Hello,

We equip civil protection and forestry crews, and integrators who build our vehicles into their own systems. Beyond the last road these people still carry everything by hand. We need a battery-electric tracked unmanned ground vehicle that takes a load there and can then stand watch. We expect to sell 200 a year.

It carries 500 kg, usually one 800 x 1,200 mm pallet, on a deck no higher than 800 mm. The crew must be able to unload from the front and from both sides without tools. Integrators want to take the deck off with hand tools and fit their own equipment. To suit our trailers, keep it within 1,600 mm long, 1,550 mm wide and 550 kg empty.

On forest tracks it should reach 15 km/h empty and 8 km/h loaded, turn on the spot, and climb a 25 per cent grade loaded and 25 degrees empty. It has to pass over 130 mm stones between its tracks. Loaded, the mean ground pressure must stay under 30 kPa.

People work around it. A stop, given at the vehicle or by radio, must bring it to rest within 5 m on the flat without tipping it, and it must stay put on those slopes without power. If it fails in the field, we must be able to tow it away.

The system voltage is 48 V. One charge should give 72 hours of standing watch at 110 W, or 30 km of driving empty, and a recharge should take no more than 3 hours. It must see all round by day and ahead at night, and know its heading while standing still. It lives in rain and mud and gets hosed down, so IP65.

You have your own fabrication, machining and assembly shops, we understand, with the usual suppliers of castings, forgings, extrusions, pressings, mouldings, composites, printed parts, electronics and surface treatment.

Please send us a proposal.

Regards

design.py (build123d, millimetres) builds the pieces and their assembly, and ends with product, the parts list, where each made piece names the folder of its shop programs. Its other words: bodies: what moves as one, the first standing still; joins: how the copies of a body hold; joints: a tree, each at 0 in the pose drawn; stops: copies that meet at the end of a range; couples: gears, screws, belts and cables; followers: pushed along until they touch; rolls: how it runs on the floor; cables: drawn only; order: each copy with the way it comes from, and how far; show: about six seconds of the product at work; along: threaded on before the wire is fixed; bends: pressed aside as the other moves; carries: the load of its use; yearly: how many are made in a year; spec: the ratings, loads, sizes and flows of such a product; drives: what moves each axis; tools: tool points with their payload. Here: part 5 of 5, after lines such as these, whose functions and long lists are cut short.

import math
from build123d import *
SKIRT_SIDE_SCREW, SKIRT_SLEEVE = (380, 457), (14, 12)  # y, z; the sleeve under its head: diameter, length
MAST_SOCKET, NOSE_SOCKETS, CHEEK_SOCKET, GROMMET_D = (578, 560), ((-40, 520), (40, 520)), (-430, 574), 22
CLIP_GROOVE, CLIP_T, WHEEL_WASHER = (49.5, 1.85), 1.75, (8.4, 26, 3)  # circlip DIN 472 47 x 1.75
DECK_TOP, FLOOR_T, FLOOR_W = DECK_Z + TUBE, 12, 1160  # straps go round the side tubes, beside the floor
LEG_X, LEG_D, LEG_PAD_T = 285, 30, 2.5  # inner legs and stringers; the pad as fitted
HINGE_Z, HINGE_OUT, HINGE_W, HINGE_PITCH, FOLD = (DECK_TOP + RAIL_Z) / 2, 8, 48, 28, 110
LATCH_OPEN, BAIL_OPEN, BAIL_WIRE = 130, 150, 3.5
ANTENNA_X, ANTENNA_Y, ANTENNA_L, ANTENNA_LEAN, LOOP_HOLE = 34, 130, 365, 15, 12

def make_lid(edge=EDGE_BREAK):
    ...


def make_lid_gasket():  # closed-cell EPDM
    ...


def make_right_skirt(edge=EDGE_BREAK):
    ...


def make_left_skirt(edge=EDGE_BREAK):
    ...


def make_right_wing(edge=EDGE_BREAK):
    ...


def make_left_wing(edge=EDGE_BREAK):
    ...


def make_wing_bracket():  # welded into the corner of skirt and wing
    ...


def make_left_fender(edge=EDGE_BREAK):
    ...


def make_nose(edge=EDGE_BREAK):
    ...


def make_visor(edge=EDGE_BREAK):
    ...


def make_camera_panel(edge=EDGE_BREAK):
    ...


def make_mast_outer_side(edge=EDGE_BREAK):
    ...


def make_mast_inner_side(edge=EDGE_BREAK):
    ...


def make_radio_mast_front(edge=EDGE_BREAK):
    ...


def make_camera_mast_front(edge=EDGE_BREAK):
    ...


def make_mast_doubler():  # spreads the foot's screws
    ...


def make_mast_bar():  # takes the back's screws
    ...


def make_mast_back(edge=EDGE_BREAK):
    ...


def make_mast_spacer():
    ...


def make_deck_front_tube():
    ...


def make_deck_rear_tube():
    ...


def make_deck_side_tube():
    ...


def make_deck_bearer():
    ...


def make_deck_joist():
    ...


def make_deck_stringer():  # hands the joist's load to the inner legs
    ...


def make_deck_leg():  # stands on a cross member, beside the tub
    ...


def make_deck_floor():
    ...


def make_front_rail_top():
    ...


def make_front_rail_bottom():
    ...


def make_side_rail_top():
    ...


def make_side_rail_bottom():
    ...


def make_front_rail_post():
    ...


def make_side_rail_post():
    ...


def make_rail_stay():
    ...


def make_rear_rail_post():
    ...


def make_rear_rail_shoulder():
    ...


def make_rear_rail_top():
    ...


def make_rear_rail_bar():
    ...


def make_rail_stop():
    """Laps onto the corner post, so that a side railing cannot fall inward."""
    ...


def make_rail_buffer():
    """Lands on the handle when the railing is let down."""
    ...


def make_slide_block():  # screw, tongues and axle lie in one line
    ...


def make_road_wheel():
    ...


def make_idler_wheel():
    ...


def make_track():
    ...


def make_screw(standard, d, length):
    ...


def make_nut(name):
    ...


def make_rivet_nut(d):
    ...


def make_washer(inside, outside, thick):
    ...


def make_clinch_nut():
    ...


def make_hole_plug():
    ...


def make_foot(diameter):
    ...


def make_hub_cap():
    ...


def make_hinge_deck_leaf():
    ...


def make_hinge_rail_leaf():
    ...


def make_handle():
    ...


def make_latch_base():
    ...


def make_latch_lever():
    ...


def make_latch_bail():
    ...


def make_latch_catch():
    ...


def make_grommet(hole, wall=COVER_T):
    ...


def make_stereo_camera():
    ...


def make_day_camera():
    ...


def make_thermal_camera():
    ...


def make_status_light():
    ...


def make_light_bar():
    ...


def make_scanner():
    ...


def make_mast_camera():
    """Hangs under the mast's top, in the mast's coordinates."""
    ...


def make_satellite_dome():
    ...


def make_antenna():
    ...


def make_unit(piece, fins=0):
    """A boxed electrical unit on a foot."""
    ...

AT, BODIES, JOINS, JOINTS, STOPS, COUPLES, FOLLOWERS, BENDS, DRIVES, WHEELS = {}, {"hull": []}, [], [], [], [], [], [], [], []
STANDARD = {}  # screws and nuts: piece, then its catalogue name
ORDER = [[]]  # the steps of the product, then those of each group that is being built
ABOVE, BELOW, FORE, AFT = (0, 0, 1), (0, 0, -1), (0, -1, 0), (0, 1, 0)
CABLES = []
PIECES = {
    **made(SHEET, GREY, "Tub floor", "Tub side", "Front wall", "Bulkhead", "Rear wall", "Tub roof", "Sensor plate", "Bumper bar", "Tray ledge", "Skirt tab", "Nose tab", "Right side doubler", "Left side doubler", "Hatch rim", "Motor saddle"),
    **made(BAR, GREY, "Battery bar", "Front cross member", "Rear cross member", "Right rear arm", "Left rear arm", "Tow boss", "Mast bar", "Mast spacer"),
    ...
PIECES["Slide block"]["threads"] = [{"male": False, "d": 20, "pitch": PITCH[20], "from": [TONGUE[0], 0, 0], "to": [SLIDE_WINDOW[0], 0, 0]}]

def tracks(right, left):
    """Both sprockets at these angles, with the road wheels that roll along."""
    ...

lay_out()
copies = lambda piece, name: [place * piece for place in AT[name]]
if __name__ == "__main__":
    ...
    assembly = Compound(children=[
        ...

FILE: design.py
        *copies(make_nut("ISO4032 M20"), "Tension nut M20, thread lock"),  # Tension nut M20, thread lock
        *copies(make_slide_block(), "Slide block"),  # Slide block
        *copies(make_screw("ISO4762", 8, 16), "Cap screw M8x16, thread lock"),  # Cap screw M8x16, thread lock
        *copies(make_road_wheel(), "Road wheel"),  # Road wheel
        *copies(make_washer(*WHEEL_WASHER), "Wheel washer"),  # Wheel washer
        *copies(make_hub_cap(), "Hub cap"),  # Hub cap
        *copies(make_idler_wheel(), "Idler wheel"),  # Idler wheel
        *copies(make_screw("ISO4762", 12, 30), "Cap screw M12x30, thread lock"),  # Cap screw M12x30, thread lock
        *copies(make_screw("ISO4762", 12, 60), "Cap screw M12x60, for a lock nut"),  # Cap screw M12x60, for a lock nut
        *copies(make_track(), "Track"),  # Track
        *copies(make_left_fender(), "Left fender"),  # Left fender
        *copies(make_scanner(), "Scanner"),  # Scanner
        *copies(make_unit("Sensor hub"), "Sensor hub"),  # Sensor hub
        *copies(make_light_bar(), "Light bar"),  # Light bar
        *copies(make_stereo_camera(), "Stereo camera"),  # Stereo camera
        *copies(make_day_camera(), "Day camera"),  # Day camera
        *copies(make_thermal_camera(), "Thermal camera"),  # Thermal camera
        *copies(make_status_light(), "Status light"),  # Status light
        *copies(make_nose(), "Nose"),  # Nose
        *copies(make_clinch_nut(), "Clinch nut M5"),  # Clinch nut M5
        *copies(make_camera_panel(), "Camera panel"),  # Camera panel
        *copies(make_visor(), "Visor"),  # Visor
        *copies(make_right_skirt(), "Right skirt"),  # Right skirt
        *copies(make_wing_bracket(), "Wing bracket"),  # Wing bracket
        *copies(make_right_wing(), "Right wing"),  # Right wing
        *copies(make_washer(8.4, *SKIRT_SLEEVE), "Skirt sleeve"),  # Skirt sleeve
        *copies(make_screw("ISO4762", 8, 30), "Cap screw M8x30, thread lock"),  # Cap screw M8x30, thread lock
        *copies(make_nut("ISO7040 M8"), "Lock nut M8"),  # Lock nut M8
        *copies(make_left_skirt(), "Left skirt"),  # Left skirt
        *copies(make_left_wing(), "Left wing"),  # Left wing
        *copies(make_lid_gasket(), "Lid gasket"),  # Lid gasket
        *copies(make_lid(), "Lid"),  # Lid
        *copies(make_screw("ISO7380", 6, 10), "Button screw M6x10, thread lock"),  # Button screw M6x10, thread lock
        *copies(make_mast_spacer(), "Mast spacer"),  # Mast spacer
        *copies(make_radio_mast_front(), "Radio mast front"),  # Radio mast front
        *copies(make_mast_doubler(), "Mast doubler"),  # Mast doubler
        *copies(make_mast_outer_side(), "Mast outer side"),  # Mast outer side
        *copies(make_mast_inner_side(), "Mast inner side"),  # Mast inner side
        *copies(make_mast_bar(), "Mast bar"),  # Mast bar
        *copies(make_grommet(GROMMET_D), "Grommet"),  # Grommet
        *copies(make_mast_camera(), "Mast camera"),  # Mast camera
        *copies(make_screw("ISO10642", 4, 10), "Countersunk screw M4x10, nylon patch"),  # Countersunk screw M4x10, nylon patch
        *copies(make_satellite_dome(), "Satellite dome"),  # Satellite dome
        *copies(make_nut("ISO4035 M16"), "Thin nut M16, thread lock"),  # Thin nut M16, thread lock
        *copies(make_antenna(), "Antenna"),  # Antenna
        *copies(make_grommet(LOOP_HOLE), "Antenna grommet"),  # Antenna grommet
        *copies(make_nut("ISO4035 M12"), "Thin nut M12, thread lock"),  # Thin nut M12, thread lock
        *copies(make_screw("ISO4762", 8, 70), "Cap screw M8x70, thread lock"),  # Cap screw M8x70, thread lock
        *copies(make_mast_back(), "Mast back"),  # Mast back
        *copies(make_camera_mast_front(), "Camera mast front"),  # Camera mast front
        *copies(make_deck_front_tube(), "Deck front tube"),  # Deck front tube
        *copies(make_deck_side_tube(), "Deck side tube"),  # Deck side tube
        *copies(make_deck_rear_tube(), "Deck rear tube"),  # Deck rear tube
        *copies(make_deck_bearer(), "Deck bearer"),  # Deck bearer
        *copies(make_deck_joist(), "Deck joist"),  # Deck joist
        *copies(make_deck_stringer(), "Deck stringer"),  # Deck stringer
        *copies(make_deck_leg(), "Deck leg"),  # Deck leg
        *copies(make_foot(LEG_D), "Leg pad"),  # Leg pad
        *copies(make_rear_rail_post(), "Rear rail post"),  # Rear rail post
        *copies(make_rear_rail_bar(), "Rear rail bar"),  # Rear rail bar
        *copies(make_rear_rail_shoulder(), "Rear rail shoulder"),  # Rear rail shoulder
        *copies(make_rear_rail_top(), "Rear rail top"),  # Rear rail top
        *copies(make_rivet_nut(4), "Rivet nut M4"),  # Rivet nut M4
        *copies(make_rivet_nut(5), "Rivet nut M5"),  # Rivet nut M5
        *copies(make_handle(), "Handle"),  # Handle
        *copies(make_screw("ISO4762", 6, 12), "Cap screw M6x12, thread lock"),  # Cap screw M6x12, thread lock
        *copies(make_hole_plug(), "Hole plug"),  # Hole plug
        *copies(make_deck_floor(), "Deck floor"),  # Deck floor
        *copies(make_screw("ISO10642", 5, 25), "Countersunk screw M5x25, nylon patch"),  # Countersunk screw M5x25, nylon patch
        *copies(make_front_rail_bottom(), "Front rail bottom"),  # Front rail bottom
        *copies(make_front_rail_post(), "Front rail post"),  # Front rail post
        *copies(make_front_rail_top(), "Front rail top"),  # Front rail top
        *copies(make_rail_stay(), "Rail stay"),  # Rail stay
        *copies(make_rail_buffer(), "Rail buffer"),  # Rail buffer
        *copies(make_foot(10), "Rail pad"),  # Rail pad
        *copies(make_hinge_deck_leaf(), "Hinge deck leaf"),  # Hinge deck leaf
        *copies(make_hinge_rail_leaf(), "Hinge rail leaf"),  # Hinge rail leaf
        *copies(make_screw("ISO10642", 5, 16), "Countersunk screw M5x16, nylon patch"),  # Countersunk screw M5x16, nylon patch
        *copies(make_side_rail_bottom(), "Side rail bottom"),  # Side rail bottom
        *copies(make_side_rail_post(), "Side rail post"),  # Side rail post
        *copies(make_side_rail_top(), "Side rail top"),  # Side rail top
        *copies(make_rail_stop(), "Rail stop"),  # Rail stop
        *copies(make_latch_base(), "Latch base"),  # Latch base
        *copies(make_latch_lever(), "Latch lever"),  # Latch lever
        *copies(make_latch_bail(), "Latch bail"),  # Latch bail
        *copies(make_latch_catch(), "Latch catch"),  # Latch catch
    ])

product = {
    "name": "Tracked unmanned ground vehicle",
    "yearly": 200,
    "pieces": {**PIECES, **{piece: {"bought": name, "finish": "stainless steel"} for piece, name in STANDARD.items()}},
    "bodies": BODIES,
    "joins": JOINS,
    "joints": JOINTS,
    "stops": STOPS,
    "couples": COUPLES,  # the sprockets' pins drive the tracks' lugs, and the tracks turn every wheel
    "followers": FOLLOWERS,
    "bends": BENDS,
    "drives": DRIVES,
    "rolls": {"along": list(FORE), "wheels": WHEELS, "driven_by": "right rear idler outer"},  # the wheels roll on the tracks, which lie on the ground, and the sprockets drive
    # With a pallet (mass centre 743 high) it tips rearward at 23 degrees or 0.42 g, so the controller, which reads pitch from the inertial unit, keeps slope and acceleration together
    # under 0.3 g: 16 degrees loaded, 0.2 g and 10 km/h on the flat, 4 km/h in reverse and down more than 9 degrees. Empty it tips at 38 degrees, climbs 30, and is held to 4 km/h down more than 15.
    # A stop needs no pitch: from 4 km/h its ramp is 0.06 g, which makes 0.35 g going forward down 16 degrees; there a pallet tips it at 0.37 g.
    "tools": [{"on": "Deck floor-1", "at": [0, 0, DECK_TOP + FLOOR_T], "payload_kg": 500}],
    "carries": [{"on": ["Deck floor-1"], "newtons": 4900}],
    # 48 V: two packs in parallel, 51.2 V 200 Ah, 250 A fuse, isolator, contactor, busbars, all in 50 mm2: 190 A lasting, 300 A for 10 s. Each inverter is held to half of that,
    # and gives its motor 220 A lasting and 400 A peak through 50 mm2 phases.
    # Behind the isolator, at the contactor's input stud: a 100 A fuse to the charge socket (25 mm2, 80 A) and a self-resetting 15 A breaker to the converter (2.5 mm2).
    # 24 V 15 A from the converter: computer (2.5 A), radio (0.5 A), switch (2 A), and through the buffer the controller board (5.3 A) and the safety relay.
    # The switch powers the sensor hub and the left mast camera over Ethernet. The hub makes 12 V for its cameras and the status light, and 24 V for the scanner;
    # the computer makes 12 V for the rear camera, the right mast camera and the satellite receiver. 5 V: the board's own regulator; each inverter's for its encoder.
    # Motors: each on its inverter, with encoder and winding sensor. Inverters and packs hang on the board's CAN bus; the computer joins it at a plug of its own.
    # Brakes (1.7 A each), contactor coil (0.4 A) and light bar (1.5 A): one low-side switch each on the board, with a 20 V clamp that lets a coil drop at once.
    # The charge socket's pilot contact blocks driving. On the board each job has a latching or keyed plug of its own kind; only the two brakes, and the two CAN leads, share one, pin for pin.
    # Stop: the button's two contacts and the operator's radio stop each reach both channels of the safety relay. It has both inverters ramp down at 0.06 g, or as much
    # more as it takes to stand within 2 s, and then takes their torque off and opens its two contacts, which feed contactor and brakes; the contactor's mirror contact must close before
    # a restart. From over 4 km/h the ramp steepens to end within those 2 s: 0.14 g from 10 km/h, and 0.21 g from 15, which only the empty robot reaches.
    # A lost radio link or a failed converter starts the same stop, and the buffer feeds the brakes until it is over. The radio stays up.
    # Towing: each brake's release switch has an input of the safety relay (24 V from it). A lever off its rest stops the robot, and bars torque and contactor until it is back.
    # Lost 48 V (packs, fuse, isolator or contactor): the brakes' feed also runs through the chopper's link contact, so both close at once when the busbars fall under 38 V,
    # whatever the buffer holds; the board reads that feed, and keeps them closed until a restart. While the robot runs on, its motors hold the busbars up and the inverters
    # ramp down as for a stop, into the chopper (25 mm2, 10 kW and 15 kJ at most); where the ground's drag outdoes the ramp,
    # they brake just enough to hold the busbars up. These then fall at under 1 km/h, where the brakes cannot tip it.
    # Heat, no fans: inverters and gearboxes lie on the tub's sides, motors on saddles on its belly. Cruising takes 3 kW and loses 0.7 kW; 8 kW lasts some ten minutes,
    # until the winding sensors or the packs' thermistors cut the current back.
    "cables": CABLES,
    "order": ORDER[0],
    "show": [{"light": True, "seconds": 0.3},
             {"move": tracks(300, 300), "seconds": 2}, {"move": tracks(300, 120), "seconds": 1}, {"move": tracks(300, 300), "seconds": 1},
             {"move": {f"right {end} latch": LATCH_OPEN for end in ("front", "rear")}, "seconds": 0.7}, {"move": {"right railing": FOLD}, "seconds": 1.3}],
    # The width is over the handles. The watts and hours are those of standing watch; driving takes up to 8 kW
    "spec": {"size": [1384, 1420, None], "grams": 520000, "volts": 48, "watts": 110, "run_hours": 72, "ip": 65, "use": "vehicle, outdoor"},
}
